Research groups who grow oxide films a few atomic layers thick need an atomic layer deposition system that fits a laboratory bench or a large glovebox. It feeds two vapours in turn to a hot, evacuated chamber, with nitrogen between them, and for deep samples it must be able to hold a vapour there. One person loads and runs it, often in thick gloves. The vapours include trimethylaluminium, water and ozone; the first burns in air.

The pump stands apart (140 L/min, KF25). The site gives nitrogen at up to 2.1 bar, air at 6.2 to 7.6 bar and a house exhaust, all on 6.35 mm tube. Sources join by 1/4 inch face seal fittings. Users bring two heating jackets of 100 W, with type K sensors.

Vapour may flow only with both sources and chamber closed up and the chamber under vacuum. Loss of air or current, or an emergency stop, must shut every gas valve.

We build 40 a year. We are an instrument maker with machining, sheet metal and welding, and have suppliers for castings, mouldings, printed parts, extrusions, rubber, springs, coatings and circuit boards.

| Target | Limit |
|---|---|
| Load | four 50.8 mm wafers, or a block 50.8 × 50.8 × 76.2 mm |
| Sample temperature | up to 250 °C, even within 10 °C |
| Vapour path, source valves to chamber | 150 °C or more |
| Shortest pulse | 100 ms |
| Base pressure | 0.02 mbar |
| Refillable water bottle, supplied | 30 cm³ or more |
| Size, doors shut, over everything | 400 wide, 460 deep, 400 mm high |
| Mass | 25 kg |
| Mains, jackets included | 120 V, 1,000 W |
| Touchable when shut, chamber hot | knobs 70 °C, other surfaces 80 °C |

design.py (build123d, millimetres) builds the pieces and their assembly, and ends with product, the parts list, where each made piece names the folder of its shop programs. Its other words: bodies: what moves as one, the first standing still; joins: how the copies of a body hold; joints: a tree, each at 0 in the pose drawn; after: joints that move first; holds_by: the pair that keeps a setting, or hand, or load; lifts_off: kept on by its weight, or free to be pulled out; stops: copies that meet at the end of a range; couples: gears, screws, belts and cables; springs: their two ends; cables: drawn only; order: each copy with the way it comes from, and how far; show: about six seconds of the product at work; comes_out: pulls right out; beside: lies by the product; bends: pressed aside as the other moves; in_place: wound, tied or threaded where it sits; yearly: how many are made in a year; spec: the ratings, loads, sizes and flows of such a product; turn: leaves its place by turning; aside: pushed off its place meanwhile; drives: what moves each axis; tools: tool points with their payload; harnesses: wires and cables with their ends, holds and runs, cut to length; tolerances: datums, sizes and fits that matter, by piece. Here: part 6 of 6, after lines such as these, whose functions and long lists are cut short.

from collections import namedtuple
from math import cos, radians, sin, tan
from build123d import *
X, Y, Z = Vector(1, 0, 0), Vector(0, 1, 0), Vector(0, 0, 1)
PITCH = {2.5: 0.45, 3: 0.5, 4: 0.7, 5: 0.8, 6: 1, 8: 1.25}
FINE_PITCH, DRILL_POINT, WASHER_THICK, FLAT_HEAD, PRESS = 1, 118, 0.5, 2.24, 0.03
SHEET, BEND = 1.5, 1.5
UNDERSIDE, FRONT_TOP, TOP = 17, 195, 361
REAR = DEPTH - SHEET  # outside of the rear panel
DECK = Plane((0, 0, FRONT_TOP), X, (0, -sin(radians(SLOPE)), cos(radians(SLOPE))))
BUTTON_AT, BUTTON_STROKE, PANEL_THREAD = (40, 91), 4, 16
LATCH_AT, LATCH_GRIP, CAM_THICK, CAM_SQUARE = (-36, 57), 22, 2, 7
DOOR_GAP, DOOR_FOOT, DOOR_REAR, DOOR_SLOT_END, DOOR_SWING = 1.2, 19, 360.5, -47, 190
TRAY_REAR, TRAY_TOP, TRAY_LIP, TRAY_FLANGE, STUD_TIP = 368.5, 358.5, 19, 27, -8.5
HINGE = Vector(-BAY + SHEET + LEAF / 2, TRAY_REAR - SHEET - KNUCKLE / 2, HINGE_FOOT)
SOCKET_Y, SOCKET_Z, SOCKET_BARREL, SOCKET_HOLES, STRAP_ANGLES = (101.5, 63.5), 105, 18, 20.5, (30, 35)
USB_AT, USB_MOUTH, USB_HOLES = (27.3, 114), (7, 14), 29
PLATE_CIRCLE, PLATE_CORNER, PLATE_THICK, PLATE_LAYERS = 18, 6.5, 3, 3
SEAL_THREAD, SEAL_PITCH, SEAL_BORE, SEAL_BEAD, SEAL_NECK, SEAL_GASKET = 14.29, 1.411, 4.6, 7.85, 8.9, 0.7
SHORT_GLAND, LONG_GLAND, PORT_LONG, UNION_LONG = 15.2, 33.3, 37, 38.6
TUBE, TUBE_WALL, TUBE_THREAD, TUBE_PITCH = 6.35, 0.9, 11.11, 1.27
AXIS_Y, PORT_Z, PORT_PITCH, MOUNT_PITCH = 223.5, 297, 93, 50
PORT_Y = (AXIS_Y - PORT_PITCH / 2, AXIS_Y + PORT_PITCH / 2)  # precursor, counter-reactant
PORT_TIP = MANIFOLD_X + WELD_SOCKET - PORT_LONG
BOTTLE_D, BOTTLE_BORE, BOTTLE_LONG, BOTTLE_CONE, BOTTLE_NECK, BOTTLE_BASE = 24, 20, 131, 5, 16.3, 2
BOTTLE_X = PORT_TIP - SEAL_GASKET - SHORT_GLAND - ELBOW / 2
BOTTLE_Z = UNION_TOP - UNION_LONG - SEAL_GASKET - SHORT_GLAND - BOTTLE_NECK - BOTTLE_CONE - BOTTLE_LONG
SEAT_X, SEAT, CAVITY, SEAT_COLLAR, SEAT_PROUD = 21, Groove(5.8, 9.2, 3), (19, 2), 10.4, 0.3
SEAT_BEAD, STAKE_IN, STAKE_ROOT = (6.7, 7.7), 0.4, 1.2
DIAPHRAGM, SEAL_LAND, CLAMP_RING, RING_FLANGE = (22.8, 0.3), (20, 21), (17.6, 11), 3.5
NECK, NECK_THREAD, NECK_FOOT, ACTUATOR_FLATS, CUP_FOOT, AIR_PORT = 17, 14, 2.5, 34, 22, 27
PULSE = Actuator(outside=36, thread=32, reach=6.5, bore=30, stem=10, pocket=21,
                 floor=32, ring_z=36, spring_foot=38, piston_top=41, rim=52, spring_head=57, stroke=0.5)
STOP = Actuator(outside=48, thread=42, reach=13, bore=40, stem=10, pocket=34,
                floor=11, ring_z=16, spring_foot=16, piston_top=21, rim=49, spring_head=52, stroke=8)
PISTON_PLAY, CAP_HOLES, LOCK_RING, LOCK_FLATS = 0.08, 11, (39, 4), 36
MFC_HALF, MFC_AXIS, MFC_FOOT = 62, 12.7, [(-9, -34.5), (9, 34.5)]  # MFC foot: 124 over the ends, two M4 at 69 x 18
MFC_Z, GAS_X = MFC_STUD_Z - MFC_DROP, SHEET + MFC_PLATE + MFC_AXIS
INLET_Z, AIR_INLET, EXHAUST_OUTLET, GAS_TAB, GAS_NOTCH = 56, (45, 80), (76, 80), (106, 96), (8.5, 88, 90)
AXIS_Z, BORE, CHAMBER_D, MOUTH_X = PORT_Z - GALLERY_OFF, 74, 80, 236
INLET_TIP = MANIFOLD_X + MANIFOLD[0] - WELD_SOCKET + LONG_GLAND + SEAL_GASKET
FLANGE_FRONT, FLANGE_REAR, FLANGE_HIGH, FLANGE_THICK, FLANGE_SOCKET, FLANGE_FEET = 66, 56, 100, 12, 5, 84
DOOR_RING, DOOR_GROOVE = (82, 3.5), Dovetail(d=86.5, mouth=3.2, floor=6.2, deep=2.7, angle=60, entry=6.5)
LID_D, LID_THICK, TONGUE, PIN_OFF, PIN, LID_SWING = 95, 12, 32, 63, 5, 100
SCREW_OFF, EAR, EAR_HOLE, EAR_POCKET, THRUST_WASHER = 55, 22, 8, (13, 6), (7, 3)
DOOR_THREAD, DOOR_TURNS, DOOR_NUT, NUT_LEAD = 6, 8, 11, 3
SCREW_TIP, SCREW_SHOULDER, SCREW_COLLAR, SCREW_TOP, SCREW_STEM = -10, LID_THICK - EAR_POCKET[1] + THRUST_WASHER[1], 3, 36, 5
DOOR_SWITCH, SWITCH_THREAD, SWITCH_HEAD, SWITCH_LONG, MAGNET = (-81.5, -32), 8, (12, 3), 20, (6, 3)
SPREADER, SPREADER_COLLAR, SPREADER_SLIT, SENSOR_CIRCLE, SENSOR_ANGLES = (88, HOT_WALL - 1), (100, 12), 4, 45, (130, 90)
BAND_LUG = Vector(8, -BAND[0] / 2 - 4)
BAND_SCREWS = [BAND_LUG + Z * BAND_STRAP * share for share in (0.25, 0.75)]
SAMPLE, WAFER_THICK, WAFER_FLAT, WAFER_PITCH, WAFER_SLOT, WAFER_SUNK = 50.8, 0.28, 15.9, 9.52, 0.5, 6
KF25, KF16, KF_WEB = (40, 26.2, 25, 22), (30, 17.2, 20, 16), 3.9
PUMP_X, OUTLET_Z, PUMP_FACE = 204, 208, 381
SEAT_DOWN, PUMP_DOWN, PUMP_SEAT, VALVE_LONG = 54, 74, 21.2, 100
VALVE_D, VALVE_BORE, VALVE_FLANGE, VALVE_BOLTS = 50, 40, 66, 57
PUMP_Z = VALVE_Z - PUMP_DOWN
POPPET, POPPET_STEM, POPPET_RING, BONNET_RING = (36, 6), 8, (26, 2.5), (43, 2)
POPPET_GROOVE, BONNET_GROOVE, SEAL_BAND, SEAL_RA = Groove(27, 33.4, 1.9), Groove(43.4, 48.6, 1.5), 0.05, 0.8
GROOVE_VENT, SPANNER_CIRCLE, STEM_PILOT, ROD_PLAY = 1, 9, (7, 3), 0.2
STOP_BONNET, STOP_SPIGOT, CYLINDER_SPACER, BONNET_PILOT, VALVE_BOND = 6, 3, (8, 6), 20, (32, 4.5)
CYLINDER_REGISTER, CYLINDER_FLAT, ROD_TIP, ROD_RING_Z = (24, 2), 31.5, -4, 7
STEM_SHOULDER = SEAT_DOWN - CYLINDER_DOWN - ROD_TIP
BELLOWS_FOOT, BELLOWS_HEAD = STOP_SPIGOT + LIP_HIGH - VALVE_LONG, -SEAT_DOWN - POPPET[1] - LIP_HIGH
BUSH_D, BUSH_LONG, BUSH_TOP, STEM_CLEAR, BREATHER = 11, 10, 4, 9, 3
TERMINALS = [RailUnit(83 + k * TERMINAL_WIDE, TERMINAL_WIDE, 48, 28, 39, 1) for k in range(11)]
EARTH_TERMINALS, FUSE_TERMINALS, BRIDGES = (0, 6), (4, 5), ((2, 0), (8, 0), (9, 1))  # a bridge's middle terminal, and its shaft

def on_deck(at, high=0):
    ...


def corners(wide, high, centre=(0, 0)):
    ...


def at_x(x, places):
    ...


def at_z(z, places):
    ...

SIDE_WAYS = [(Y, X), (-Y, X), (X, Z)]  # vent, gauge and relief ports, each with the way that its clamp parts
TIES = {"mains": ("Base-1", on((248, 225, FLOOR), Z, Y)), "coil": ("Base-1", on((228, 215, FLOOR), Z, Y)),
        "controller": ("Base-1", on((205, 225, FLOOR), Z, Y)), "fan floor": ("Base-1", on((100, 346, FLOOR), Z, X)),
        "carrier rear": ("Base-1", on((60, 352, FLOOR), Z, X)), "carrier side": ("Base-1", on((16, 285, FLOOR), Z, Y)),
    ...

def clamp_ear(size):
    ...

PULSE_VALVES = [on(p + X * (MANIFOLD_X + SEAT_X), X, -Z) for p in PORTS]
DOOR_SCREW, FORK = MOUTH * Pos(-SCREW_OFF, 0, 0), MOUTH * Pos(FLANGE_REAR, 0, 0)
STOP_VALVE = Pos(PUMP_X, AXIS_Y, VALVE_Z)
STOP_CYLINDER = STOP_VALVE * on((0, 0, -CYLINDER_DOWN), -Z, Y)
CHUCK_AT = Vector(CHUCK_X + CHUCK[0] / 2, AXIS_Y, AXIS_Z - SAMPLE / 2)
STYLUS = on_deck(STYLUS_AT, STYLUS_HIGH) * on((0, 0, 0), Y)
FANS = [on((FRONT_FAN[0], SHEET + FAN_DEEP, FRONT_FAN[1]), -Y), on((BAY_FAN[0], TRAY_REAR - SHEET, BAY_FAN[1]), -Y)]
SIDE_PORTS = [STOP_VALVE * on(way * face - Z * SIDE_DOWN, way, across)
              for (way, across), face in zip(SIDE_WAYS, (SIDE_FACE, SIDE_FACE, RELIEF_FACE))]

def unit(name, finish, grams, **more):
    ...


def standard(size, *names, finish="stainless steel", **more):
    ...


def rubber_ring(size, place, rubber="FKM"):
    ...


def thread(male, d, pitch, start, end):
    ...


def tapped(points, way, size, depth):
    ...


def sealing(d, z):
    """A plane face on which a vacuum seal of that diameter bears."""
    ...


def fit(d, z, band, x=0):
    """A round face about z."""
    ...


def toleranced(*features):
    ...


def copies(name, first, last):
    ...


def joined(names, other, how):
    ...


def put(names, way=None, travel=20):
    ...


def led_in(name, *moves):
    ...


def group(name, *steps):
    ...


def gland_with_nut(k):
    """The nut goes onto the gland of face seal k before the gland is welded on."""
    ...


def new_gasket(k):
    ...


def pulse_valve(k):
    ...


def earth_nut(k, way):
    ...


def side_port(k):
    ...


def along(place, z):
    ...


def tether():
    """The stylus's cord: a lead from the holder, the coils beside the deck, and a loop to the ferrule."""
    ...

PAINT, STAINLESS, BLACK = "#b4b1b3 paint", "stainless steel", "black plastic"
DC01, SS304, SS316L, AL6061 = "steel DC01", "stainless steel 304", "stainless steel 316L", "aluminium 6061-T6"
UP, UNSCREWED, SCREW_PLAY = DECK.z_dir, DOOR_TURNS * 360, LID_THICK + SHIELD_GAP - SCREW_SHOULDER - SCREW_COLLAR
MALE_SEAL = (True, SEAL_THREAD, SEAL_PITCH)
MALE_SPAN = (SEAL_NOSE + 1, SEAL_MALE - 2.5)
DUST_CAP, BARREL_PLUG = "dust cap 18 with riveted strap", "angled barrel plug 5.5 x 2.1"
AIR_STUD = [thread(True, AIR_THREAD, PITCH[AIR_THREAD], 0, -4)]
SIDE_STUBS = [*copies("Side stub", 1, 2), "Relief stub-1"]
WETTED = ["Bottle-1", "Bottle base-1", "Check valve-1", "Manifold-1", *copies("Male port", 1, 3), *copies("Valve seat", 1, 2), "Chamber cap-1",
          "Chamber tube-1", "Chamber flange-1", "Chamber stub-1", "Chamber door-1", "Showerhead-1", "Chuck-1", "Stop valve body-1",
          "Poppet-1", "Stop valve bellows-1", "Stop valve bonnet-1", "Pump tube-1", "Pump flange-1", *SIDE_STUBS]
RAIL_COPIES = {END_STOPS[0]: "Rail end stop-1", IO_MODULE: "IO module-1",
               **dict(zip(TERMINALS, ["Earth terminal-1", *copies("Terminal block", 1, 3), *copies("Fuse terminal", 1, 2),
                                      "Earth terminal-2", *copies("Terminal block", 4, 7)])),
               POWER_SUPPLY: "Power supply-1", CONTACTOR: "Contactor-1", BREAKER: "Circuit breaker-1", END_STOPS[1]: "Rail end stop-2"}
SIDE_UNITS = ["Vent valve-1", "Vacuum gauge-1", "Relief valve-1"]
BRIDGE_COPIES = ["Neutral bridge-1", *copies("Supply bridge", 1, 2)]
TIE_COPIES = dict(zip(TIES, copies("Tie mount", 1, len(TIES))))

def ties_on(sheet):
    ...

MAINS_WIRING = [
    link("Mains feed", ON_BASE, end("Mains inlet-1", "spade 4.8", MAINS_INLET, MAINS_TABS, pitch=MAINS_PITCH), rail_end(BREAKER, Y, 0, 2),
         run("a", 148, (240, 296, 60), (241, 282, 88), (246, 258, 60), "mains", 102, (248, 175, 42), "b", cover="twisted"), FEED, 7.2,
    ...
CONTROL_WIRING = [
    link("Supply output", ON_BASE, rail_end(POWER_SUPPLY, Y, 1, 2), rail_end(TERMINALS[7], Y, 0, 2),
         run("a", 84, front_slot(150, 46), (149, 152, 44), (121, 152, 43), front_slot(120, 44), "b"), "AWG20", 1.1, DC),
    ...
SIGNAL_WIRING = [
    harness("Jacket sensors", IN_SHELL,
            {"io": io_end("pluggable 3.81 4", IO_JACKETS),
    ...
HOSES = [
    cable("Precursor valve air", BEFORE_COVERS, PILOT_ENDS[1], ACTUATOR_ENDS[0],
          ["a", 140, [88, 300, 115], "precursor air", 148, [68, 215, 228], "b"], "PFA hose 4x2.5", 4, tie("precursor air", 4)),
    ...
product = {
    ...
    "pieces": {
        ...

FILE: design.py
        "Heater socket": unit("flanged circular socket, 3 pole, 250 V 10 A", BLACK, 14,
                              threads=tapped(at_z(-SHEET, corners(SOCKET_HOLES, SOCKET_HOLES)), -Z, 2.5, 4)),
        "Socket cap": unit(DUST_CAP, "black rubber", 3, material="rubber EPDM"), "Socket cap rivet": unit(DUST_CAP, "nickel", 0.4),
        "USB socket": unit("USB-A panel socket with lead", BLACK, 20,
                           threads=tapped([(0, side * USB_HOLES / 2, 0) for side in (-1, 1)], -Z, 2.5, 7)),
        "Fan plug": unit(BARREL_PLUG, BLACK, 3), "Fan plug barrel": unit(BARREL_PLUG, "nickel", 2),

        # Bought fittings, gas and vacuum units
        "Short gland": unit("face seal 1/4 weld gland, short", STAINLESS, 7, material=SS316L),
        "Long gland": unit("face seal 1/4 weld gland, long", STAINLESS, 14, material=SS316L),
        "Face seal nut": unit("face seal 1/4 female nut", STAINLESS, 28, material=SS316L,
                              threads=[thread(False, SEAL_THREAD, SEAL_PITCH, 12.7, 2)]),
        "Face seal gasket": unit("face seal 1/4 gasket", STAINLESS, 0.5, material=SS316L),
        "Face seal union": unit("face seal 1/4 male union", STAINLESS, 40, material=SS316L, threads=[
            thread(*MALE_SEAL, *(-z for z in MALE_SPAN)), thread(*MALE_SEAL, *(z - UNION_LONG for z in MALE_SPAN))]),
        "Weld elbow": unit("miniature weld elbow 1/4", STAINLESS, 10, material=SS316L),
        "Diaphragm": unit("domed valve diaphragm 22.8, three plies of 0.1, lift 0.5", STAINLESS, 1, material="cobalt alloy R30003", flexible=True),
        "Air fitting": unit("push-in fitting M5 for 4 mm hose, FKM", "nickel", 4, threads=AIR_STUD),
        "Mass flow controller": unit("mass flow controller 200 sccm N2, normally closed, face seal 1/4, 24 V 4 W", STAINLESS, 650, material=SS316L, threads=[
            *(thread(*MALE_SEAL, *(way * (MFC_HALF - z) for z in MALE_SPAN)) for way in (1, -1)),
            *tapped(at_x(-MFC_AXIS, MFC_FOOT), X, 4, 7)]),
        "Union tee": unit("compression union tee 1/4", STAINLESS, 65, material=SS316L),
        "Carrier valve": unit("2/2 solenoid angle valve, 1/4 compression, normally closed, 24 V 2 W", STAINLESS, 170, material=SS316L),
        "Check valve": unit("all-welded check valve, 1/4 tube stubs, FFKM seal, opens at 0.2 bar", STAINLESS, 22, material=SS316L),
        "Vent restrictor": unit("in-line orifice 0.3 with sintered filter, 1/4 stem and push-in", STAINLESS, 14, material=SS316L),
        "Bulkhead elbow": unit("compression bulkhead elbow 1/4", STAINLESS, 52, material=SS316L,
                               threads=[thread(True, TUBE_THREAD, TUBE_PITCH, 0, 12.5)]),
        "Bulkhead union": unit("compression bulkhead union 1/4", STAINLESS, 36, material=SS316L,
                               threads=[thread(True, TUBE_THREAD, TUBE_PITCH, 0, -26)]),
        "Bulkhead nut": unit("jam nut 7/16-20", STAINLESS, 4, material=SS316L, threads=[thread(False, TUBE_THREAD, TUBE_PITCH, 0, 4)]),
        "Tube nut": unit("compression nut 1/4 with ferrules", STAINLESS, 10, material=SS316L,
                         threads=[thread(False, TUBE_THREAD, TUBE_PITCH, 0, 8)]),
        "Pilot valve": unit("3/2 solenoid pilot valve 15 mm, normally closed, 24 V 1 W", BLACK, 30),
        "Air elbow": unit("push-in elbow M5 for 1/4 hose", "nickel", 8, threads=AIR_STUD),
        "Silencer": unit("sintered silencer M5", "bronze", 2, threads=AIR_STUD),
        "Pressure switch": unit("air pressure switch M5, closes at 5 bar", "nickel", 14, threads=AIR_STUD),
        "Relief valve": unit("overpressure relief valve KF16 with 1/4 outlet, opens at 0.2 bar", STAINLESS, 60, material=SS316L),
        "KF25 ring": unit("KF25 centring ring with screen", STAINLESS, 13, material=SS316L),
        "KF16 ring": unit("KF16 centring ring", STAINLESS, 3.5, material=SS316L),
        "KF25 clamp half": unit("KF25 bolted clamp half", "aluminium", 28, threads=tapped([(-clamp_ear(KF25), 0.5, 0)], Y, 4, 7.5)),
        "KF16 clamp half": unit("KF16 bolted clamp half", "aluminium", 19, threads=tapped([(-clamp_ear(KF16), 0.5, 0)], Y, 4, 7.5)),
        "Vacuum gauge": unit("Pirani gauge KF16 with set-point relay, 0.001 to 1000 mbar, 24 V 1 W", STAINLESS, 120, material=SS316L),
        "Vent valve": unit("solenoid vent valve KF16, normally closed, 24 V 3 W", STAINLESS, 130, material=SS316L),
        "Vented screw": unit("vented socket cap screw M3 x 6", STAINLESS, 0.7, material=SS316L, threads=[thread(True, 3, PITCH[3], 0, -6)]),
        "Wafer": unit("silicon wafer 50.8 x 0.28", "#4a4f5c plastic", 1.3, material="crystal silicon", prop=True),

        # Bought heaters and electrics
        "Band heater": unit("mica band heater 88 x 95, notched 30 at its gap, 120 V 400 W", STAINLESS, 350,
                            threads=tapped([p - X * 2 * BAND_LUG.X for p in BAND_SCREWS], X, 4, BAND_LUG.X - SPREADER_SLIT / 2)),
        "Stop valve heater": unit("glass-fibre heating tape 13 x 600 with felt lagging, 150 C thermostat and thermal fuse, 120 V 60 W",
                                  "light grey fabric", 70, material="felt"),
        "Cartridge heater": unit("cartridge heater 10 x 100, 120 V 100 W", STAINLESS, 40),
        "Chamber jacket": unit("sewn glass-fibre insulating jacket 96 x 116 x 124 with brim, 550 C", "light grey fabric", 90),
        "Flange jacket": unit("sewn insulating cuff of aerogel felt in glass cloth 149 x 116 x 25, 650 C", "light grey fabric", 30, material="felt"),
        "Door lagging": unit("sewn insulating pad of aerogel felt in glass cloth 95 x 12, 650 C", "light grey fabric", 18, material="felt"),

        "Door switch": unit("reed door interlock switch M8, closed by its magnet within 8 mm, 24 V 0.5 A, 150 C", STAINLESS, 8,
                            threads=[thread(True, SWITCH_THREAD, FINE_PITCH, 0, -SWITCH_LONG)]),
        "Warning label": unit("hot-surface warning label ISO 7010 W017, side 25, 150 C", "#dcb43c plastic", 0.1),
        "Manifold jacket": unit("sewn insulating hood of glass needle felt, 4 thick, 260 C", "light grey fabric", 20, material="felt"),
        "Inlet lagging": unit("glass needle felt tape 25 x 2, 550 C", "light grey fabric", 4, material="felt"),
        "Thermocouple": unit("type K thermocouple with M4 stud", STAINLESS, 2, threads=[thread(True, 4, PITCH[4], 0, -5)]),
        "Manifold cutout": unit("thermal cut-out 210 C, 250 V 10 A, M4 stud", "white ceramic", 7, threads=[thread(True, 4, PITCH[4], 0, -5)]),
        "Chamber cutout": unit("ceramic thermal cut-out 330 C, 250 V 10 A, weld tabs, M4 stud", "white ceramic", 7,
                               threads=[thread(True, 4, PITCH[4], 0, -5)]),
        "DIN rail": unit("top-hat rail 35 x 7.5 x 246", "zinc steel", 85),
        "Wire duct": unit("slotted wiring duct 25 x 40 x 164", "grey plastic", 22),
        "Duct cover": unit("wiring duct cover 25 x 164", "grey plastic", 8),
        "Rail end stop": unit("snap-on rail end stop 5 wide", "grey plastic", 5),
        "Tie mount": unit("adhesive cable tie mount 12.5 x 12.5", "white plastic", 0.4, material="PA6"),
        "Lead grommet": unit("grommet 6 x 9.5 x 12", "black rubber", 0.6, material="rubber EPDM"),
        "Earth terminal": unit("rail earth terminal block 2.5 mm2", "#8fb83a plastic", 10),
        "Neutral bridge": unit("plug-in terminal bridge, 3 poles", "blue plastic", 1),
        "Supply bridge": unit("plug-in terminal bridge, poles 1 and 3", "red plastic", 1),
        "IO module": unit("input/output module, 4 thermocouple and 3 analogue channels, 24 V 2 W", "dark grey plastic", 150),
        "Heater terminal": unit("porcelain terminal block, 4 poles, 4 mm2, 450 V", "white ceramic", 29),
        "Terminal block": unit("rail terminal block 2.5 mm2", "grey plastic", 8),
        "Fuse terminal": unit("rail fuse terminal 2.5 mm2 with 1.25 A fuse 5 x 20", "grey plastic", 13),
        "Power supply": unit("rail power supply 120 V to 24 V 60 W", "dark grey plastic", 190),
        "Contactor": unit("mini contactor 9 A, twin entries, coil 24 V 3 W", "light grey plastic", 220),
        "Circuit breaker": unit("circuit breaker 10 A, 1 pole and neutral", "white plastic", 120),
        "Solid state relay": unit("solid-state relay 240 V 10 A, input 24 V", BLACK, 85),
        "Mains inlet": unit("IEC C14 inlet with switch and 10 A fuse", BLACK, 40),

        # Standard parts
        **standard("ISO7380 M3x6", "Cover screw", finish="blackened steel"), **standard("ISO7380 M3x22", "Grille screw", finish="blackened steel"),
        **standard("ISO7380 M3x6", "Screen screw", "Reflector screw", "Well screw", "Board screw", "Hatch screw"),
        **standard("ISO7380 M3x5", "Hinge screw", "Catch screw"), **standard("ISO7380 M3x8", "Mains inlet screw", "Heater terminal screw"),
        **standard("ISO7380 M3x22", "Fan screw"), **standard("ISO7089 M3", "Fan washer"),
        **standard("DIN137 M3", "Cover lock washer", "Hatch lock washer"),
        **standard("DIN137 M4", "Earth lock washer", "Bond lock washer", "Cam lock washer", "Pump port lock washer"),
        **standard("ISO7380 M4x8", "Side screw", "Rear screw", "Cam screw", "Relay screw", "Pilot manifold screw", "Leg foot screw",
                   "Pump port screw"),
        **standard("ISO7380 M4x6", "Leg screw", "Bond screw"),
        **standard("ISO10642 M4x10", "Flow controller screw"), **standard("ISO7380 M4x16", "Manifold screw"),
        **standard("ISO7045 M2.5x6", "Socket screw"), **standard("ISO7045 M4x14", "Port plate screw"),
        **standard("ISO4762 M4x16", "Clamp screw", "Band screw"),
        **standard("ISO4762 M4x20", "Fork screw"), **standard("ISO4762 M4x25", "Heater block screw"),
        **standard("ISO4762 M4x30", "Bonnet screw"), **standard("ISO4762 M5x25", "Chamber screw"),
        **standard("ISO4762 M3x20", "Pilot valve screw"),
        **standard("ISO4026 M3x5", "Cartridge set screw"), **standard("ISO4026 M3x4", "Hinge set screw"), **standard("ISO2338 5x24", "Hinge pin"),
        **standard("ROD M4x30", "Handle stud"), **standard("ISO4026 M4x16", "Tray stud"),
        **standard("ISO10511 M3", "Fan nut"), **standard("ISO10511 M4", "Tray nut", "Keeper nut", "Flow controller nut"),
        **standard("ISO4032 M4", "Stud nut", "Earth nut"),
        **standard("ISO4035 M6", "Foot lock nut", finish="blackened steel"), **standard("ISO4035 M8x1", "Fan jack nut", "Door switch nut"),
        **standard("CLINCH M3", "Rear panel nut", "Cover nut", "Reflector nut", "Well nut", "Heater terminal nut", "Hinge nut", "Catch nut",
                   "Hatch nut"),
        **standard("CLINCH M4", "Base nut", "Rear flange nut", "Wall nut", "Shelf nut", "Leg nut", "Pump port nut"),
        **standard("CLINCH M6", "Foot clinch nut"),
        **standard("STUD M4x8", "Base stud"), **standard("STUD M4x10", "Keeper stud"),
        **standard("STUD M4x12", "Earth stud", "Flow controller stud"), **standard("STANDOFF M3x8", "Board standoff"),
        **standard("JACK 5.5x2.1", "Fan jack", finish=BLACK), **standard("MAGNET 6x3", "Door magnet", finish="nickel"),
        **rubber_ring("82x3.5", "Door", "FFKM"),
        **rubber_ring("28x5", "KF25"), **rubber_ring("18x5", "KF16"), **rubber_ring("26x2.5", "Poppet"), **rubber_ring("43x2", "Bonnet"),
        **rubber_ring("26.5x2", "Piston"), **rubber_ring("7.5x1.5", "Stem"), **rubber_ring("36.5x2", "Stop piston"), **rubber_ring("9.5x1.5", "Rod"),
    },
    "tolerances": {
        "Chamber door": toleranced(sealing(DOOR_GROOVE.d, 0), fit(EAR_POCKET[0], SCREW_SHOULDER - 1, "H7", -SCREW_OFF)),
        "Thrust washer": toleranced(fit(EAR_POCKET[0] + PRESS, THRUST_WASHER[1] / 2, "js7")),
        "Chamber flange": toleranced(sealing(DOOR_GROOVE.d, -DOOR_GROOVE.deep), fit(DOOR_NUT, -FLANGE_THICK / 2, "H7", -SCREW_OFF)),
        "Door nut": toleranced(fit(DOOR_NUT + PRESS, -FLANGE_THICK / 2, "js7")),
        "Manifold": toleranced(*({"at": [x, y - AXIS_Y, sum(land) / 4], "place": SEAL_BAND, "ra": SEAL_RA}
                                 for y in PORT_Y for x, land in ((SEAT_X, SEAL_LAND), (SEAT_X - SEAT.deep, SEAT[:2]))),
                               *({"at": [SEAT_X - SEAT.deep + 1, y - AXIS_Y, SEAT.outer / 2], "size": "H9"} for y in PORT_Y)),
        "Valve seat": toleranced(sealing(sum(SEAT_BEAD) / 2, 0), sealing(sum(SEAT[:2]) / 2, -SEAT.deep), fit(SEAT.outer, 1 - SEAT.deep, "h9")),
        "Valve bonnet": toleranced(fit(PULSE.stem, AIR_PORT, "H8"), fit(PULSE.bore, PULSE.ring_z, "H8")),
        "Valve piston": toleranced(fit(PULSE.stem - PISTON_PLAY, CUP_FOOT, "h8"), fit(PULSE.bore - PISTON_PLAY, PULSE.piston_top - 2, "h8")),
        "Clamp ring": toleranced(sealing(sum(SEAL_LAND) / 2, DIAPHRAGM[1])),
        "Stop valve body": toleranced(sealing(sum(POPPET_RING), -SEAT_DOWN), sealing(sum(BONNET_RING), -VALVE_LONG),
                                      fit(VALVE_BORE, 2 - VALVE_LONG, "H8")),
        "Stop valve bonnet": toleranced(sealing(sum(BONNET_RING), -BONNET_GROOVE.deep), fit(BUSH_D, 0, "H7"), fit(VALVE_BORE - 0.1, 1, "h8"),
                                        fit(BONNET_PILOT - 0.02, -STOP_BONNET - 1, "h8")),
        "Cylinder sleeve": toleranced(fit(BONNET_PILOT, 0, "H9"), fit(CYLINDER_REGISTER[0] - 0.04, 0, "h9")),
        "Stem bush": toleranced(fit(BUSH_D + PRESS, -BUSH_LONG / 2, "js7"), fit(POPPET_STEM, -BUSH_LONG / 2, "H8")),
        "Poppet": toleranced(sealing(sum(POPPET_RING), -POPPET_GROOVE.deep), fit(POPPET_STEM - 0.1, STEM_SHOULDER / 2, "h9"),
                             fit(STEM_PILOT[0] - 0.02, STEM_SHOULDER - 1, "h8")),
        "Stop valve piston": toleranced(fit(STEM_PILOT[0], ROD_TIP + 1, "H8"), fit(STOP.stem - ROD_PLAY, ROD_RING_Z, "h9"),
                                        fit(STOP.bore - ROD_PLAY, STOP.piston_top - 2, "h9")),
        "Stop valve cylinder": toleranced(fit(STOP.bore, STOP.ring_z, "H9"), fit(STOP.stem, 4, "H8"), fit(CYLINDER_REGISTER[0], 1, "H8")),
    },
    "bodies": {
        "frame": ["Base-1"],
        "source door": ["Door wrap-1", "Door roof-1", "Catch strike-1", "Hinge door leaf-1", "Latch housing-1", "Latch gasket-1", "Panel nut-2"],
        "latch": ["Latch insert-1", "Latch cam-1", "Cam washer-1", "Cam screw-1"],
        "stop button": ["Emergency stop button-1"],
        "stylus": ["Stylus-1", "Stylus ferrule-1"],
        "front fan": ["Fan rotor-1"], "bay fan": ["Fan rotor-2"],
        "clamp knob": ["Door screw-1", "Clamp knob-1", "Knob pin-1"],
        "chamber door": ["Chamber door-1", "Thrust washer-1", "Handle stud-1", "Shield spacer-1", "Door lagging-1", "Door shield-1",
                         "Door magnet-1", "Warning label-1", "Door handle-1"],
        "chuck": ["Chuck-1", *copies("Wafer", 1, 4)],
        "precursor valve": ["Valve piston-1", "Diaphragm-1", "Piston O-ring-1", "Stem O-ring-1"],
        "reactant valve": ["Valve piston-2", "Diaphragm-2", "Piston O-ring-2", "Stem O-ring-2"],
        "stop valve": ["Poppet-1", "Poppet O-ring-1", "Stop valve piston-1", "Stop piston O-ring-1"],
    },
    "joins": [
        # TIG seams, ground flush on the cabinet; hinge leaf and strike are spot welded
        *joined(["Left wall-1", "Deck-1"], "Front shell-1", "weld"), ["Deck-1", "Left wall-1", "weld"],
        *joined(["Door roof-1", "Catch strike-1", "Hinge door leaf-1"], "Door wrap-1", "weld"),
        # TIG and orbital seams of the gas path, purged with argon
        *joined(copies("Short gland", 1, 2), "Weld elbow-1", "weld"), *joined(["Short gland-3", "Bottle base-1"], "Bottle-1", "weld"),
        ["Short gland-4", "Nitrogen line-1", "weld"], ["Short gland-5", "Check valve-1", "weld"],
        *joined(["Check valve-1", "Long gland-1", *copies("Male port", 1, 2), *copies("Gallery plug", 1, 2)], "Manifold-1", "weld"),
        *joined(["Chamber cap-1", "Chamber flange-1", "Chamber stub-1"], "Chamber tube-1", "weld"), ["Male port-3", "Chamber cap-1", "weld"],
        *joined(["Pump tube-1", *SIDE_STUBS], "Stop valve body-1", "weld"), ["Pump flange-1", "Pump tube-1", "weld"],
        ["Stop valve bellows-1", "Stop valve bonnet-1", "weld"],
        # High-temperature threadlocker, on the air side of the valves
        ["Stop valve piston-1", "Poppet-1", "glue"], *[[f"Clamp ring-{k}", f"Valve bonnet-{k}", "glue"] for k in (1, 2)],
        # Clinch parts and other press fits
        *joined(copies("Foot clinch nut", 1, 4) + copies("Base nut", 1, 8) + copies("Base stud", 1, 6) + copies("Board standoff", 1, 4)
                + copies("Earth stud", 1, 2), "Base-1", "press"),
        *joined(copies("Rear flange nut", 1, 6) + copies("Rear panel nut", 1, 5) + copies("Pump port nut", 1, 4) + ["Earth stud-3"],
                "Rear panel-1", "press"),
        *joined(copies("Cover nut", 1, 2) + copies("Wall nut", 1, 6) + copies("Keeper stud", 1, 2), "Left wall-1", "press"),
        *joined(copies("Flow controller stud", 1, 4), "Flow controller plate-1", "press"),
        *joined(copies("Hinge nut", 1, 10), "Hinge fixed leaf-1", "press"), *joined(copies("Catch nut", 1, 2), "Source tray-1", "press"),
        *joined(copies("Cover nut", 3, 4) + copies("Well nut", 1, 4) + copies("Hatch nut", 1, 4) + ["Earth stud-4"], "Front shell-1", "press"),
        ["Cover nut-5", "Deck-1", "press"],
        *joined(copies("Leg nut", 1, 2), "Chamber leg-1", "press"),
        *joined(copies("Shelf nut", 1, 10) + copies("Reflector nut", 1, 4) + copies("Heater terminal nut", 1, 2), "Chamber shelf-1", "press"),
        *joined(copies("Valve seat", 1, 2), "Manifold-1", "stake"), ["Door nut-1", "Chamber flange-1", "press"],
        ["Stem bush-1", "Stop valve bonnet-1", "press"], ["Knob pin-1", "Door screw-1", "press"], ["Thrust washer-1", "Chamber door-1", "press"],
        # Caps and rings are stretched on by hand, and the jack's spring contact grips the plug; all come off again
        *[[f"Socket cap-{k}", f"Heater socket-{k}", "press"] for k in (1, 2)], ["Fan plug barrel-1", "Fan jack-1", "press"],
        ["Door O-ring-1", "Chamber flange-1", "press"], ["Poppet O-ring-1", "Poppet-1", "press"],
        # Ferrules swaged onto the tube
        *joined(["Nitrogen line-1", "Nitrogen stub-1"], "Carrier valve-1", "crimp"), ["Nitrogen stub-2", "Tube nut-1", "crimp"],
        *joined([*copies("Nitrogen stub", 1, 2), "Vent restrictor-1"], "Union tee-1", "crimp"),
        ["Band heater-1", "Heat spreader-1", "clamp"], ["Heat spreader-1", "Chamber tube-1", "clamp"],
        *[join for k, name in enumerate(SIDE_UNITS, 1) for flange in (name, SIDE_STUBS[k - 1])
          for join in joined(copies("KF16 clamp half", 2 * k - 1, 2 * k), flange, "clamp")],
        *joined(copies("KF25 clamp half", 1, 2), "Chamber stub-1", "clamp"),
        *joined(copies("KF25 clamp half", 1, 2), "Stop valve body-1", "clamp"), ["KF25 ring-1", "Stop valve body-1", "clamp"],
        *joined(copies("Thermocouple jack", 1, 2), "Left wall-1", "snap"),
        *joined(RAIL_COPIES.values(), "DIN rail-1", "snap"), ["Duct cover-1", "Wire duct-1", "snap"],
        *[[name, RAIL_COPIES[TERMINALS[k - 1]], "press"] for name, (k, _) in zip(BRIDGE_COPIES, BRIDGES)],  # spring contacts
        *[[TIE_COPIES[name], host, "glue"] for name, (host, _) in TIES.items()],
        ["Stylus holder-1", "Deck-1", "glue"], ["Door magnet-1", "Door shield-1", "glue"],
        ["Warning label-1", "Door shield-1", "glue"],
        *joined(copies("Wafer", 1, 4), "Chuck-1", "rests"),
    ],
    "joints": [
        {"name": "source door", "type": "hinge", "on": "frame", "moves": "source door", "at": list(HINGE), "axis": [0, 0, -1],
         "range": [0, DOOR_SWING], "after": {"latch": 90}, "holds_by": ["Magnetic catch-1", "Catch strike-1"]},
        {"name": "latch", "type": "hinge", "on": "source door", "moves": "latch", "at": along(on_deck(LATCH_AT), 0), "axis": list(UP),
         "range": [0, 90], "holds_by": ["Latch housing-1", "Latch insert-1"]},
        {"name": "stop button", "type": "slide", "on": "frame", "moves": "stop button", "at": along(on_deck(BUTTON_AT), 0), "axis": list(-UP),
         "range": [0, BUTTON_STROKE], "holds_by": ["Emergency stop switch-1", "Emergency stop button-1"]},
        {"name": "stylus", "type": "slide", "on": "frame", "moves": "stylus", "at": along(STYLUS, 0), "axis": list(-DECK.y_dir),
         "range": [0, 40], "comes_out": True, "holds_by": ["Stylus holder-1", "Stylus-1"]},
        *[{"name": name, "type": "hinge", "on": "frame", "moves": name, "at": along(fan, 0), "axis": [0, 1, 0]}
          for name, fan in zip(("front fan", "bay fan"), FANS)],
        {"name": "chamber door", "type": "hinge", "on": "frame", "moves": "chamber door",
         "at": [MOUTH_X + LID_THICK / 2, AXIS_Y + PIN_OFF, AXIS_Z],
         "axis": [0, 0, 1], "range": [0, LID_SWING], "after": {"clamp knob.turn": UNSCREWED}, "holds_by": ["Door screw-1", "Door nut-1"]},
        {"name": "clamp knob", "type": "turn-slide", "on": "chamber door", "moves": "clamp knob", "at": along(DOOR_SCREW, 0),
         "axis": [1, 0, 0], "range": {"slide": [0, SCREW_PLAY], "turn": [0, 360 * SCREW_PLAY / PITCH[DOOR_THREAD]]}},
        {"name": "chuck", "type": "slide", "on": "frame", "moves": "chuck", "at": list(CHUCK_AT), "axis": [1, 0, 0], "range": [0, 160],
         "comes_out": True, "lifts_off": True, "after": {"clamp knob.turn": UNSCREWED, "chamber door": LID_SWING}},
        *[{"name": name, "type": "slide", "on": "frame", "moves": name, "at": along(valve, 0), "axis": [1, 0, 0], "range": [0, PULSE.stroke]}
          for name, valve in zip(("precursor valve", "reactant valve"), PULSE_VALVES)],
        {"name": "stop valve", "type": "slide", "on": "frame", "moves": "stop valve", "at": along(STOP_VALVE, -SEAT_DOWN), "axis": [0, 0, -1],
         "range": [0, STOP.stroke]},
    ],
    "stops": [
        {"joint": "source door", "at": 0, "between": ["Catch strike-1", "Magnetic catch-1"]},
        {"joint": "source door", "at": DOOR_SWING, "between": ["Door wrap-1", "Source tray-1"]},
        {"joint": "stop button", "at": BUTTON_STROKE, "between": ["Emergency stop button-1", "Emergency stop switch-1"]},
        {"joint": "stylus", "at": 0, "between": ["Stylus-1", "Stylus holder-1"]},
        {"joint": "clamp knob.slide", "at": 0, "between": ["Door screw-1", "Thrust washer-1"]},
        {"joint": "clamp knob.slide", "at": SCREW_PLAY, "between": ["Door screw-1", "Door shield-1"]},
        {"joint": "chamber door", "at": 0, "between": ["Chamber door-1", "Chamber flange-1"]},
        {"joint": "chamber door", "at": LID_SWING, "between": ["Chamber door-1", "Hinge fork-1"]},
        {"joint": "chuck", "at": 0, "between": ["Chuck-1", "Showerhead-1"]},
        {"joint": "precursor valve", "at": 0, "between": ["Diaphragm-1", "Valve seat-1"]},
        {"joint": "precursor valve", "at": PULSE.stroke, "between": ["Valve piston-1", "Valve cap-1"]},
        {"joint": "reactant valve", "at": 0, "between": ["Diaphragm-2", "Valve seat-2"]},
        {"joint": "reactant valve", "at": PULSE.stroke, "between": ["Valve piston-2", "Valve cap-2"]},
        {"joint": "stop valve", "at": 0, "between": ["Poppet-1", "Stop valve body-1"]},
        {"joint": "stop valve", "at": STOP.stroke, "between": ["Stop valve piston-1", "Stop valve cap-1"]},
    ],
    "couples": [{"follows": "clamp knob.slide", "drive": "clamp knob.turn", "ratio": PITCH[DOOR_THREAD] / 360,
                 "between": ["Door nut-1", "Door screw-1"]}],
    "bends": [[f"Diaphragm-{k}", f"Clamp ring-{k}"] for k in (1, 2)],
    "springs": [
        *[{"copy": f"Valve spring-{k}", "from": ["frame", along(valve, PULSE.spring_head)], "to": [name, along(valve, PULSE.spring_foot)]}
          for k, name, valve in zip((1, 2), ("precursor valve", "reactant valve"), PULSE_VALVES)],
        {"copy": "Stop valve spring-1", "from": ["frame", along(STOP_CYLINDER, STOP.spring_head)],
         "to": ["stop valve", along(STOP_CYLINDER, STOP.spring_foot)]},
        {"copy": "Stop valve bellows-1", "from": ["frame", along(STOP_VALVE, BELLOWS_FOOT)],
         "to": ["stop valve", along(STOP_VALVE, BELLOWS_HEAD)]},
    ],
    # Air at 6.2 bar (rated) and 7.6 bar (peak) on the pistons' ring areas; of that the springs take 120 N and 580 N when open
    "drives": [
        {"joint": "precursor valve", "by": ["Valve bonnet-1", "Valve piston-1"], "rated": 390, "peak": 475, "speed": 80, "brake": False},
        {"joint": "reactant valve", "by": ["Valve bonnet-2", "Valve piston-2"], "rated": 390, "peak": 475, "speed": 80, "brake": False},
        {"joint": "stop valve", "by": ["Stop valve cylinder-1", "Stop valve piston-1"], "rated": 730, "peak": 895, "speed": 40, "brake": False},
        {"joint": "front fan", "by": ["Fan frame-1", "Fan rotor-1"], "rated": 0.001, "peak": 0.002, "speed": 30000, "brake": False},
        {"joint": "bay fan", "by": ["Fan frame-2", "Fan rotor-2"], "rated": 0.001, "peak": 0.002, "speed": 30000, "brake": False},
    ],
    "tools": [{"on": "Chuck-1", "at": list(CHUCK_AT), "payload_kg": 0.5}],
    # Supplies
    #   120 V 7.2 A: Mains inlet > Circuit breaker > Power supply, and > Contactor > Solid state relays and neutral terminals
    #   Earth: Mains inlet > Earth stud 3 on the rear panel > stud 1 on the base > Stop valve body, with pump tube and flange;
    #     stud 2 on the base > stud 4 on the shell, and > Earth terminals > Heater sockets, chamber and Heater block;
    #     Top cover, Hatch cover and Source tray by their screws and nuts, on patches masked from the paint; the source door by its hinge
    #   24 V 1.1 A: Power supply > Terminal blocks > Touchscreen controller, Interface board and front fan
    # Loads and sensors, their drives or inputs, and their harnesses
    #   Band heater, 3.3 A: relay 4, through the Chamber cutout; Cartridge heater, 0.8 A: relay 3, through the Manifold cutout; "Heaters"
    #   Heater sockets, 0.8 A each: relays 1 and 2, through the Fuse terminals; "Jacket feeds", "Jacket sockets"
    #   Stop valve heater, 0.5 A: Contactor, through its own thermostat and thermal fuse; "Stop valve heater leads"
    #   Pilot valves, Carrier valve, Pressure switch, Vent valve, Contactor's coil, relay inputs, Fan jack: Interface board; a harness each
    #   Emergency stop switch: one contact in the Contactor's coil, one in the 24 V of all valves and relays; "Stop button"
    #   Door switch, then Vacuum gauge's relay: in the 24 V of the Band heater's relay, the Carrier valve and the pulse valves, the first also
    #     in the stop valve's. The band heats only while the air holds the chamber door shut, with 550 N or more; "Chamber interlocks"
    #   Magnetic catch's door contact: in the 24 V of the two pulse valves; "Door contact"
    #   Thermocouples, Thermocouple jacks, Mass flow controller, Vacuum gauge: IO module; type K pairs and screened cables
    #   USB socket, IO module (fed over its bus), Interface board: Touchscreen controller
    # Hoses: air Bulkhead union > Pilot manifold > the three actuators; Union tee > Vent restrictor > Vent valve;
    #   Relief valve > Bulkhead elbow, for the house exhaust
    "cables": [{"d": 1.8, "finish": BLACK, "through": tether()}],
    "harnesses": MAINS_WIRING + CONTROL_WIRING + SIGNAL_WIRING + HOSES,
    "order": [
        # Base and electrics
        put("Base-1"),
        put(copies("Foot clinch nut", 1, 4), Z), put(copies("Base nut", 1, 3), X, 3), put(copies("Base nut", 4, 6), -X, 3),
        put(copies("Base nut", 7, 8), -Y), put(copies("Base stud", 1, 6) + copies("Board standoff", 1, 4) + copies("Earth stud", 1, 2), -Z),
        put([*ties_on("Base-1"), "Lead grommet-1"], Z),
        *[step for k in range(1, 5) for step in (group(f"foot {k}", put(f"Levelling foot-{k}"), put(f"Foot lock nut-{k}", Z)),
                                                 put(f"@foot {k}", -Z))],
        group("shelf", put("Chamber shelf-1"), put(copies("Shelf nut", 1, 10), -X), put(copies("Reflector nut", 1, 4), -Z),
              put(copies("Heater terminal nut", 1, 2), X), put(copies("Solid state relay", 1, 4), X), put(copies("Relay screw", 1, 8), X, 30),
              put([*ties_on("Chamber shelf-1"), "Lead grommet-2", "Heater terminal-1"], -X), put(copies("Heater terminal screw", 1, 2), -X)),
        group("pilots", put("Pilot manifold-1"), put(copies("Pilot valve", 1, 3), -Y), put(copies("Pilot valve screw", 1, 6), -Y, 25),
              put(copies("Air fitting", 4, 6), Z), put("Air elbow-1", -X), put("Silencer-1", -X),
              put("Silencer-2", X), put("Pressure switch-1", X)),
        put(["DIN rail-1", "Wire duct-1", "Interface board-1"], Z), put("@pilots", Z), put(copies("Pilot manifold screw", 1, 2), -Z),
        put(copies("Stud nut", 1, 4) + copies("Board screw", 1, 4), Z, 45), *earth_nut(1, Z), *earth_nut(2, Z), *earth_nut(5, Z),
        put("@shelf", Z), *[led_in(name, Z * 40, -X * 120) for name in copies("Stud nut", 5, 6)],
        *[put(name, Z, 45) for name in RAIL_COPIES.values()], put(BRIDGE_COPIES, Z),

        # Gas fittings, swaged while the base stands open
        put(copies("Bulkhead union", 1, 2), Y, 35), put("Bulkhead elbow-1", -Y), put(copies("Bulkhead nut", 1, 2), -Y, 30),
        put("Bulkhead nut-3", Y), put("Tube nut-2", -Y), put("Tube nut-3", Y),
        group("nitrogen",
              put("Carrier valve-1"), group("nitrogen line", put("Nitrogen line-1"), *gland_with_nut(4), new_gasket(4)), put("@nitrogen line", Z),
              put("Nitrogen stub-1", Y), put("Union tee-1", Y), put("Vent restrictor-1", Z), put("Nitrogen stub-2", Y), put("Tube nut-1", Y)),
        put("@nitrogen", -Y),

        # Shell
        group("shell",
              put("Front shell-1"), put("Left wall-1", -X), put("Deck-1", -Y, 30),
              put(copies("Cover nut", 1, 5), Y), put(copies("Wall nut", 1, 6) + copies("Keeper stud", 1, 2), X), put(copies("Well nut", 1, 4), -X),
              put(copies("Hatch nut", 1, 4), -X), put("Earth stud-4", X), *earth_nut(4, -X),
              put(["Touchscreen controller-1", "Touch glass-1"], UP, 50), put(copies("Screen clamp", 1, 2), -UP, 45),
              put(copies("Screen screw", 1, 4), -UP),
              put(["Emergency stop switch-1", "Emergency stop button-1"], UP, 45), put("Panel nut-1", -UP, 45),
              put(["Fan frame-1", "Fan rotor-1"], Y), put(copies("Grille screw", 1, 4), -Y, 25),
              put(copies("Fan washer", 1, 4), Y), put(copies("Fan nut", 1, 4), Y),
              put(copies("Heater socket", 1, 2) + ["USB socket-1"], X), put(copies("Socket screw", 1, 10), -X),
              put(copies("Thermocouple jack", 1, 2) + ["Fan jack-1"], -X, 25), put(["Fan jack nut-1", *ties_on("Left wall-1")], X),
              put("Latch keeper-1", -X), put(copies("Keeper nut", 1, 2), -X, 30)),
        put("@shell", Z, 230), put(copies("Side screw", 1, 5), X),
        *[led_in(name, -X * 20, way * 240) for name, way in zip(ties_on("Front shell-1"), (Y, Y, Z))],

        # Manifold and flow controller
        group("manifold",
              put("Manifold-1"), put(copies("Gallery plug", 1, 2), Y), put(copies("Male port", 1, 2), -X),
              group("riser", put("Check valve-1"), *gland_with_nut(5)), put("@riser", -Z),
              *gland_with_nut(6), *pulse_valve(1), *pulse_valve(2),
              put("Heater block-1", Z), put(copies("Heater block screw", 1, 2), Z, 25), put("Cartridge heater-1", Y, 95),
              put(["Cartridge set screw-1", "Thermocouple-1", "Manifold cutout-1", "Bond lock washer-1"], Z), put("Bond screw-1", Z),
              put("Manifold jacket-1", Z, 75), new_gasket(6)),
        put(copies("Manifold screw", 1, 2), -X), put(copies("Manifold spacer", 1, 2), X), led_in("@manifold", X * 40, Z * 150),
        group("flow controller", put("Flow controller plate-1"), put(copies("Flow controller stud", 1, 4), X),
              put("Mass flow controller-1", X), put(copies("Flow controller screw", 1, 2), -X), put("Face seal gasket-5", Z)),
        {**led_in("@flow controller", X * 8.5, Y * 170), "aside": {"Face seal nut-5": [0, 0, 14], "Face seal nut-4": [0, 0, -13]}},
        put(copies("Flow controller nut", 1, 4), -X),

        # Chamber
        group("chamber",
              put("Chamber tube-1"), put("Chamber stub-1", -Z), put("Chamber flange-1", X), put("Chamber cap-1", -X), put("Male port-3", -X),
              put("Showerhead-1", X, 115), put(copies("Vented screw", 1, 2), X, 120),
              group("band", put("Heat spreader-1"), put("Band heater-1", X, 100), put(copies("Band screw", 1, 2), Y)), put("@band", -X, 155),
              put("Door nut-1", -X), put("Chamber jacket-1", -X, 160),
              group("leg", put("Chamber leg-1"), put(copies("Leg nut", 1, 2), Z)), put("@leg", -X, 25),
              put(copies("Leg screw", 1, 2) + ["Bond lock washer-2", "Thermocouple-2", "Chamber cutout-1"], -X), put("Bond screw-2", -X),
              put("Hinge fork-1", Y), put(copies("Fork screw", 1, 2), Y, 25), put("Door O-ring-1", X)),
        put(copies("Chamber shim", 1, 2), Z), put(copies("Chamber spacer", 1, 2), Z), led_in("@chamber", X * 14, Z * 160),
        *[led_in(name, -Z * 40, Y * 200) for name in copies("Chamber washer", 1, 2) + copies("Chamber screw", 1, 2)],
        put(copies("Leg washer", 1, 2), -Z), put(copies("Leg foot screw", 1, 2), -Z, 30), {**put("Inlet lagging-1"), "in_place": "wound"},
        led_in("Duct cover-1", Z * 30, -Y * 26, Z * 290), put("Reflector-1", Z, 140), put(copies("Reflector screw", 1, 4), Z),
        group("chuck", put("Chuck-1"), put(copies("Wafer", 1, 4), Z)), put("@chuck", X, 160),
        group("chamber door", put("Chamber door-1"), put(["Handle stud-1", "Thrust washer-1"], X)),
        put("@chamber door", X, 55), led_in("Hinge pin-1", Z * 23, X * 45), led_in("Hinge pin-2", -Z * 23, X * 45),
        put(copies("Hinge set screw", 1, 2), X, 35), put("Flange jacket-1", X, 55),
        group("well", put("Door well-1"), put("Door switch-1", X, 25), put("Door switch nut-1", -X)),
        put("@well", X, 50), put(copies("Well screw", 1, 4), X), put("Shield spacer-1", X, 30), put("Door lagging-1", X, 30),
        group("door screw", put("Door screw-1"), put("Door shield-1", X), put("Door magnet-1", -X), put("Warning label-1", X), put("Clamp knob-1", X), put("Knob pin-1", -Y)),
        put("@door screw", X, 55), put("Door handle-1", X),

        # Pump line
        group("stop valve insert",
              put("Stop valve bonnet-1"), put("Stop valve bellows-1", Z), put("Stem bush-1", -Z), put("Poppet-1", Z, 70),
              put("Poppet O-ring-1", Z), put("Bonnet O-ring-1", Z, 60), put(["Cylinder sleeve-1", *copies("Cylinder spacer", 1, 4)], -Z),
              group("stop cylinder", put("Stop valve cylinder-1"), put("Rod O-ring-1", Z)), put("@stop cylinder", -Z),
              group("stop piston", put("Stop valve piston-1"), put("Stop piston O-ring-1", -Z)), put("@stop piston", -Z, 50)),
        group("pump line",
              put("Stop valve body-1"), put("Pump tube-1", Y), put("Pump flange-1", Y),
              *[put(stub, way) for stub, (way, _) in zip(SIDE_STUBS, SIDE_WAYS)],
              put("@stop valve insert", -Z, 55), put(copies("Bonnet screw", 1, 4), -Z, 35),
              put("Stop valve spring-1", -Z, 30), put("Stop valve cap-1", -Z), put("Air fitting-3", Y),
              {**put("Stop valve heater-1"), "in_place": "wound"}, put("Bond lock washer-3", X), put("Bond screw-3", X),
              *side_port(3), *side_port(2), *side_port(1), put("KF25 ring-1", Z), put("KF25 O-ring-1", Z)),
        led_in("@pump line", -Z * 2.5, Y * 60, Z * 2.5, Y * 46, Z * 8, Y * 170),
        put("KF25 clamp half-1", X, 25), put("KF25 clamp half-2", -X, 25),
        led_in("Clamp screw-7", X * 25, -Z * 10, Y * 200), *earth_nut(7, Z), put("Clamp screw-8", -X),

        # Rear panel, hatch and top cover
        group("rear panel",
              put("Rear panel-1"), put(copies("Rear flange nut", 1, 3), X), put(copies("Rear flange nut", 4, 6), -X),
              put(copies("Rear panel nut", 1, 5) + copies("Pump port nut", 1, 4), -Y),
              put("Mains inlet-1", Y, 35), put(copies("Mains inlet screw", 1, 2), Y), put("Earth stud-3", Y), *earth_nut(3, -Y), *earth_nut(6, -Y)),
        put("@rear panel", Y, 40), put(copies("Side screw", 6, 8), X), put(copies("Rear screw", 1, 2), Y),
        put("Pump port plate-1", Z), led_in("Pump port plate-2", -Z * 6, Y * 8, -Z * 15, Y * 20),
        put(copies("Pump port washer", 1, 4), Y), put(copies("Pump port lock washer", 1, 4), Y), put(copies("Pump port screw", 1, 4), Y),
        put("Hatch cover-1", X), put(copies("Hatch lock washer", 1, 4), X), put(copies("Hatch screw", 1, 4), X),
        put("Top cover-1", Z, 100), put(copies("Cover screw", 1, 5), -Y, 8),
        put(copies("Cover lock washer", 1, 3), Y), put(copies("Cover screw", 6, 8), Y),
        put(["Stylus holder-1", "Stylus-1", "Stylus ferrule-1"], UP),

        # Source bay
        group("tray",
              put("Source tray-1"), put(copies("Catch nut", 1, 2), -Z), put("Grommet-1", -Y),
              put(["Fan frame-2", "Fan rotor-2"], -Y), put(copies("Fan screw", 1, 4), Y, 25),
              put(copies("Fan washer", 5, 8), -Y), put(copies("Fan nut", 5, 8), -Y),
              put("Magnetic catch-1", Z), put(copies("Catch screw", 1, 2), Z), put(ties_on("Source tray-1"), -Z)),
        put(copies("Tray stud", 1, 6), -X), put("@tray", -X), put(copies("Tray nut", 1, 6), -X, 9),
        *[put([f"Port plate-{k}", f"Port plate-{k + PLATE_LAYERS}"], -X, 30) for k in range(1, PLATE_LAYERS + 1)],
        put(copies("Port plate screw", 1, 6), -X),
        *[put([f"Socket cap-{k}", f"Socket cap rivet-{k}"], -X) for k in (1, 2)], put(["Fan plug-1", "Fan plug barrel-1"], -X),
        group("elbow", put("Weld elbow-1"), *gland_with_nut(1), *gland_with_nut(2), new_gasket(1), new_gasket(2), put("Face seal union-1", -Z)),
        put("@elbow", -X),
        group("bottle", put("Bottle-1"), put("Bottle base-1", -Z), *gland_with_nut(3), new_gasket(3)), put("@bottle", -Z, 15),
        group("source door",
              put("Door wrap-1"), put(["Catch strike-1"], X), put(["Hinge door leaf-1", "Hinge fixed leaf-1"], X), put("Door roof-1", Z),
              put(copies("Hinge nut", 1, 10), -Y), put("Latch gasket-1", UP), put(["Latch housing-1", "Latch insert-1"], UP, 30),
              put("Panel nut-2", -UP, 30), put("Latch cam-1", -UP), put("Cam washer-1", -UP), put("Cam lock washer-1", -UP), put("Cam screw-1", -UP)),
        {**put("@source door", -X, 90), "turn": {"at": [0, TRAY_REAR - SHEET, TRAY_TOP], "axis": [-1, 0, 0], "angle": 1.5}},
        put(copies("Hinge screw", 1, 10), Y), put("Loading rod-1", Y),
    ],
    "beside": ["Loading rod-1"],
    "show": [
        {"move": {"latch": 90}, "seconds": 0.4},
        {"move": {"source door": 153, "clamp knob.turn": UNSCREWED}, "seconds": 1.2},
        {"move": {"chamber door": LID_SWING}, "seconds": 0.6},
        {"move": {"chuck": 120}, "seconds": 0.7}, {"move": {"chuck": 0}, "seconds": 0.7},
        {"move": {"chamber door": 0}, "seconds": 0.6},
        {"move": {"source door": 0, "clamp knob.turn": 0}, "seconds": 1.2},
        {"move": {"latch": 0}, "seconds": 0.4},
        {"move": {"stop valve": STOP.stroke, "front fan": 720, "bay fan": 720}, "seconds": 0.4, "steady": True},
        *[{"move": {valve: lift, "front fan": 360 * k, "bay fan": 360 * k}, "seconds": 0.2, "steady": True}
          for k, (valve, lift) in enumerate([("precursor valve", PULSE.stroke), ("precursor valve", 0), ("reactant valve", PULSE.stroke),
                                             ("reactant valve", 0)], 3)],
    ],

    "spec": {
        "size": [None, None, TOP],
        "grams": 22000,
        "volts": 120, "watts": 860, "hot": {"Band heater-1": 300, "Cartridge heater-1": 180, "Stop valve heater-1": 150},
        "wafer": SAMPLE, "range_c": [20, 300], "bake_c": 150, "mbar": 0.02, "bar": 2.1,
        "loads": [{"in": name, "bar": 7.6} for name in ("Valve bonnet-1", "Stop valve cylinder-1", "Pilot manifold-1")],
        "vacuum": WETTED, "wetted": WETTED, "meets": ["trimethylaluminium", "water vapour", "ozone", "N2"],
        "mates": [["Male port-1", "face seal 1/4 male", [PORT_TIP, PORT_Y[0], PORT_Z], [-1, 0, 0]],
                  ["Male port-2", "face seal 1/4 male", [PORT_TIP, PORT_Y[1], PORT_Z], [-1, 0, 0]],
                  ["Mass flow controller-1", "MFC foot"],
                  ["Pump flange-1", "KF25 flange", [PUMP_X, PUMP_FACE, PUMP_Z], [0, 1, 0]],
                  ["Chamber stub-1", "KF25 flange", [PUMP_X, AXIS_Y, OUTLET_Z], [0, 0, -1]],
                  ["Stop valve body-1", "KF25 flange", along(STOP_VALVE, 0), [0, 0, 1]],
                  *([SIDE_STUBS[k], "KF16 flange", along(port, 0), list(SIDE_WAYS[k][0])] for k, port in enumerate(SIDE_PORTS))],
        "flows": [{"of": "nitrogen", "bar": 1, "in": [GAS_X, REAR - 5, INLET_Z], "out": [PUMP_X, PUMP_FACE - 5, PUMP_Z],
                   "open": {"stop valve": STOP.stroke}, "shut": {"stop valve": 0}, "bore": 3},
                  {"of": "water vapour", "bar": 0.03, "in": [BOTTLE_X, PORT_Y[1], BOTTLE_Z + BOTTLE_LONG / 2],
                   "out": [INLET_TIP + 5, AXIS_Y, AXIS_Z],
                   "open": {"reactant valve": PULSE.stroke}, "shut": {"reactant valve": 0}},
                  {"of": "trimethylaluminium vapour", "bar": 0.015, "in": [PORT_TIP + 5, PORT_Y[0], PORT_Z],
                   "out": [INLET_TIP + 5, AXIS_Y, AXIS_Z], "open": {"precursor valve": PULSE.stroke}, "shut": {"precursor valve": 0}}],
    },
}
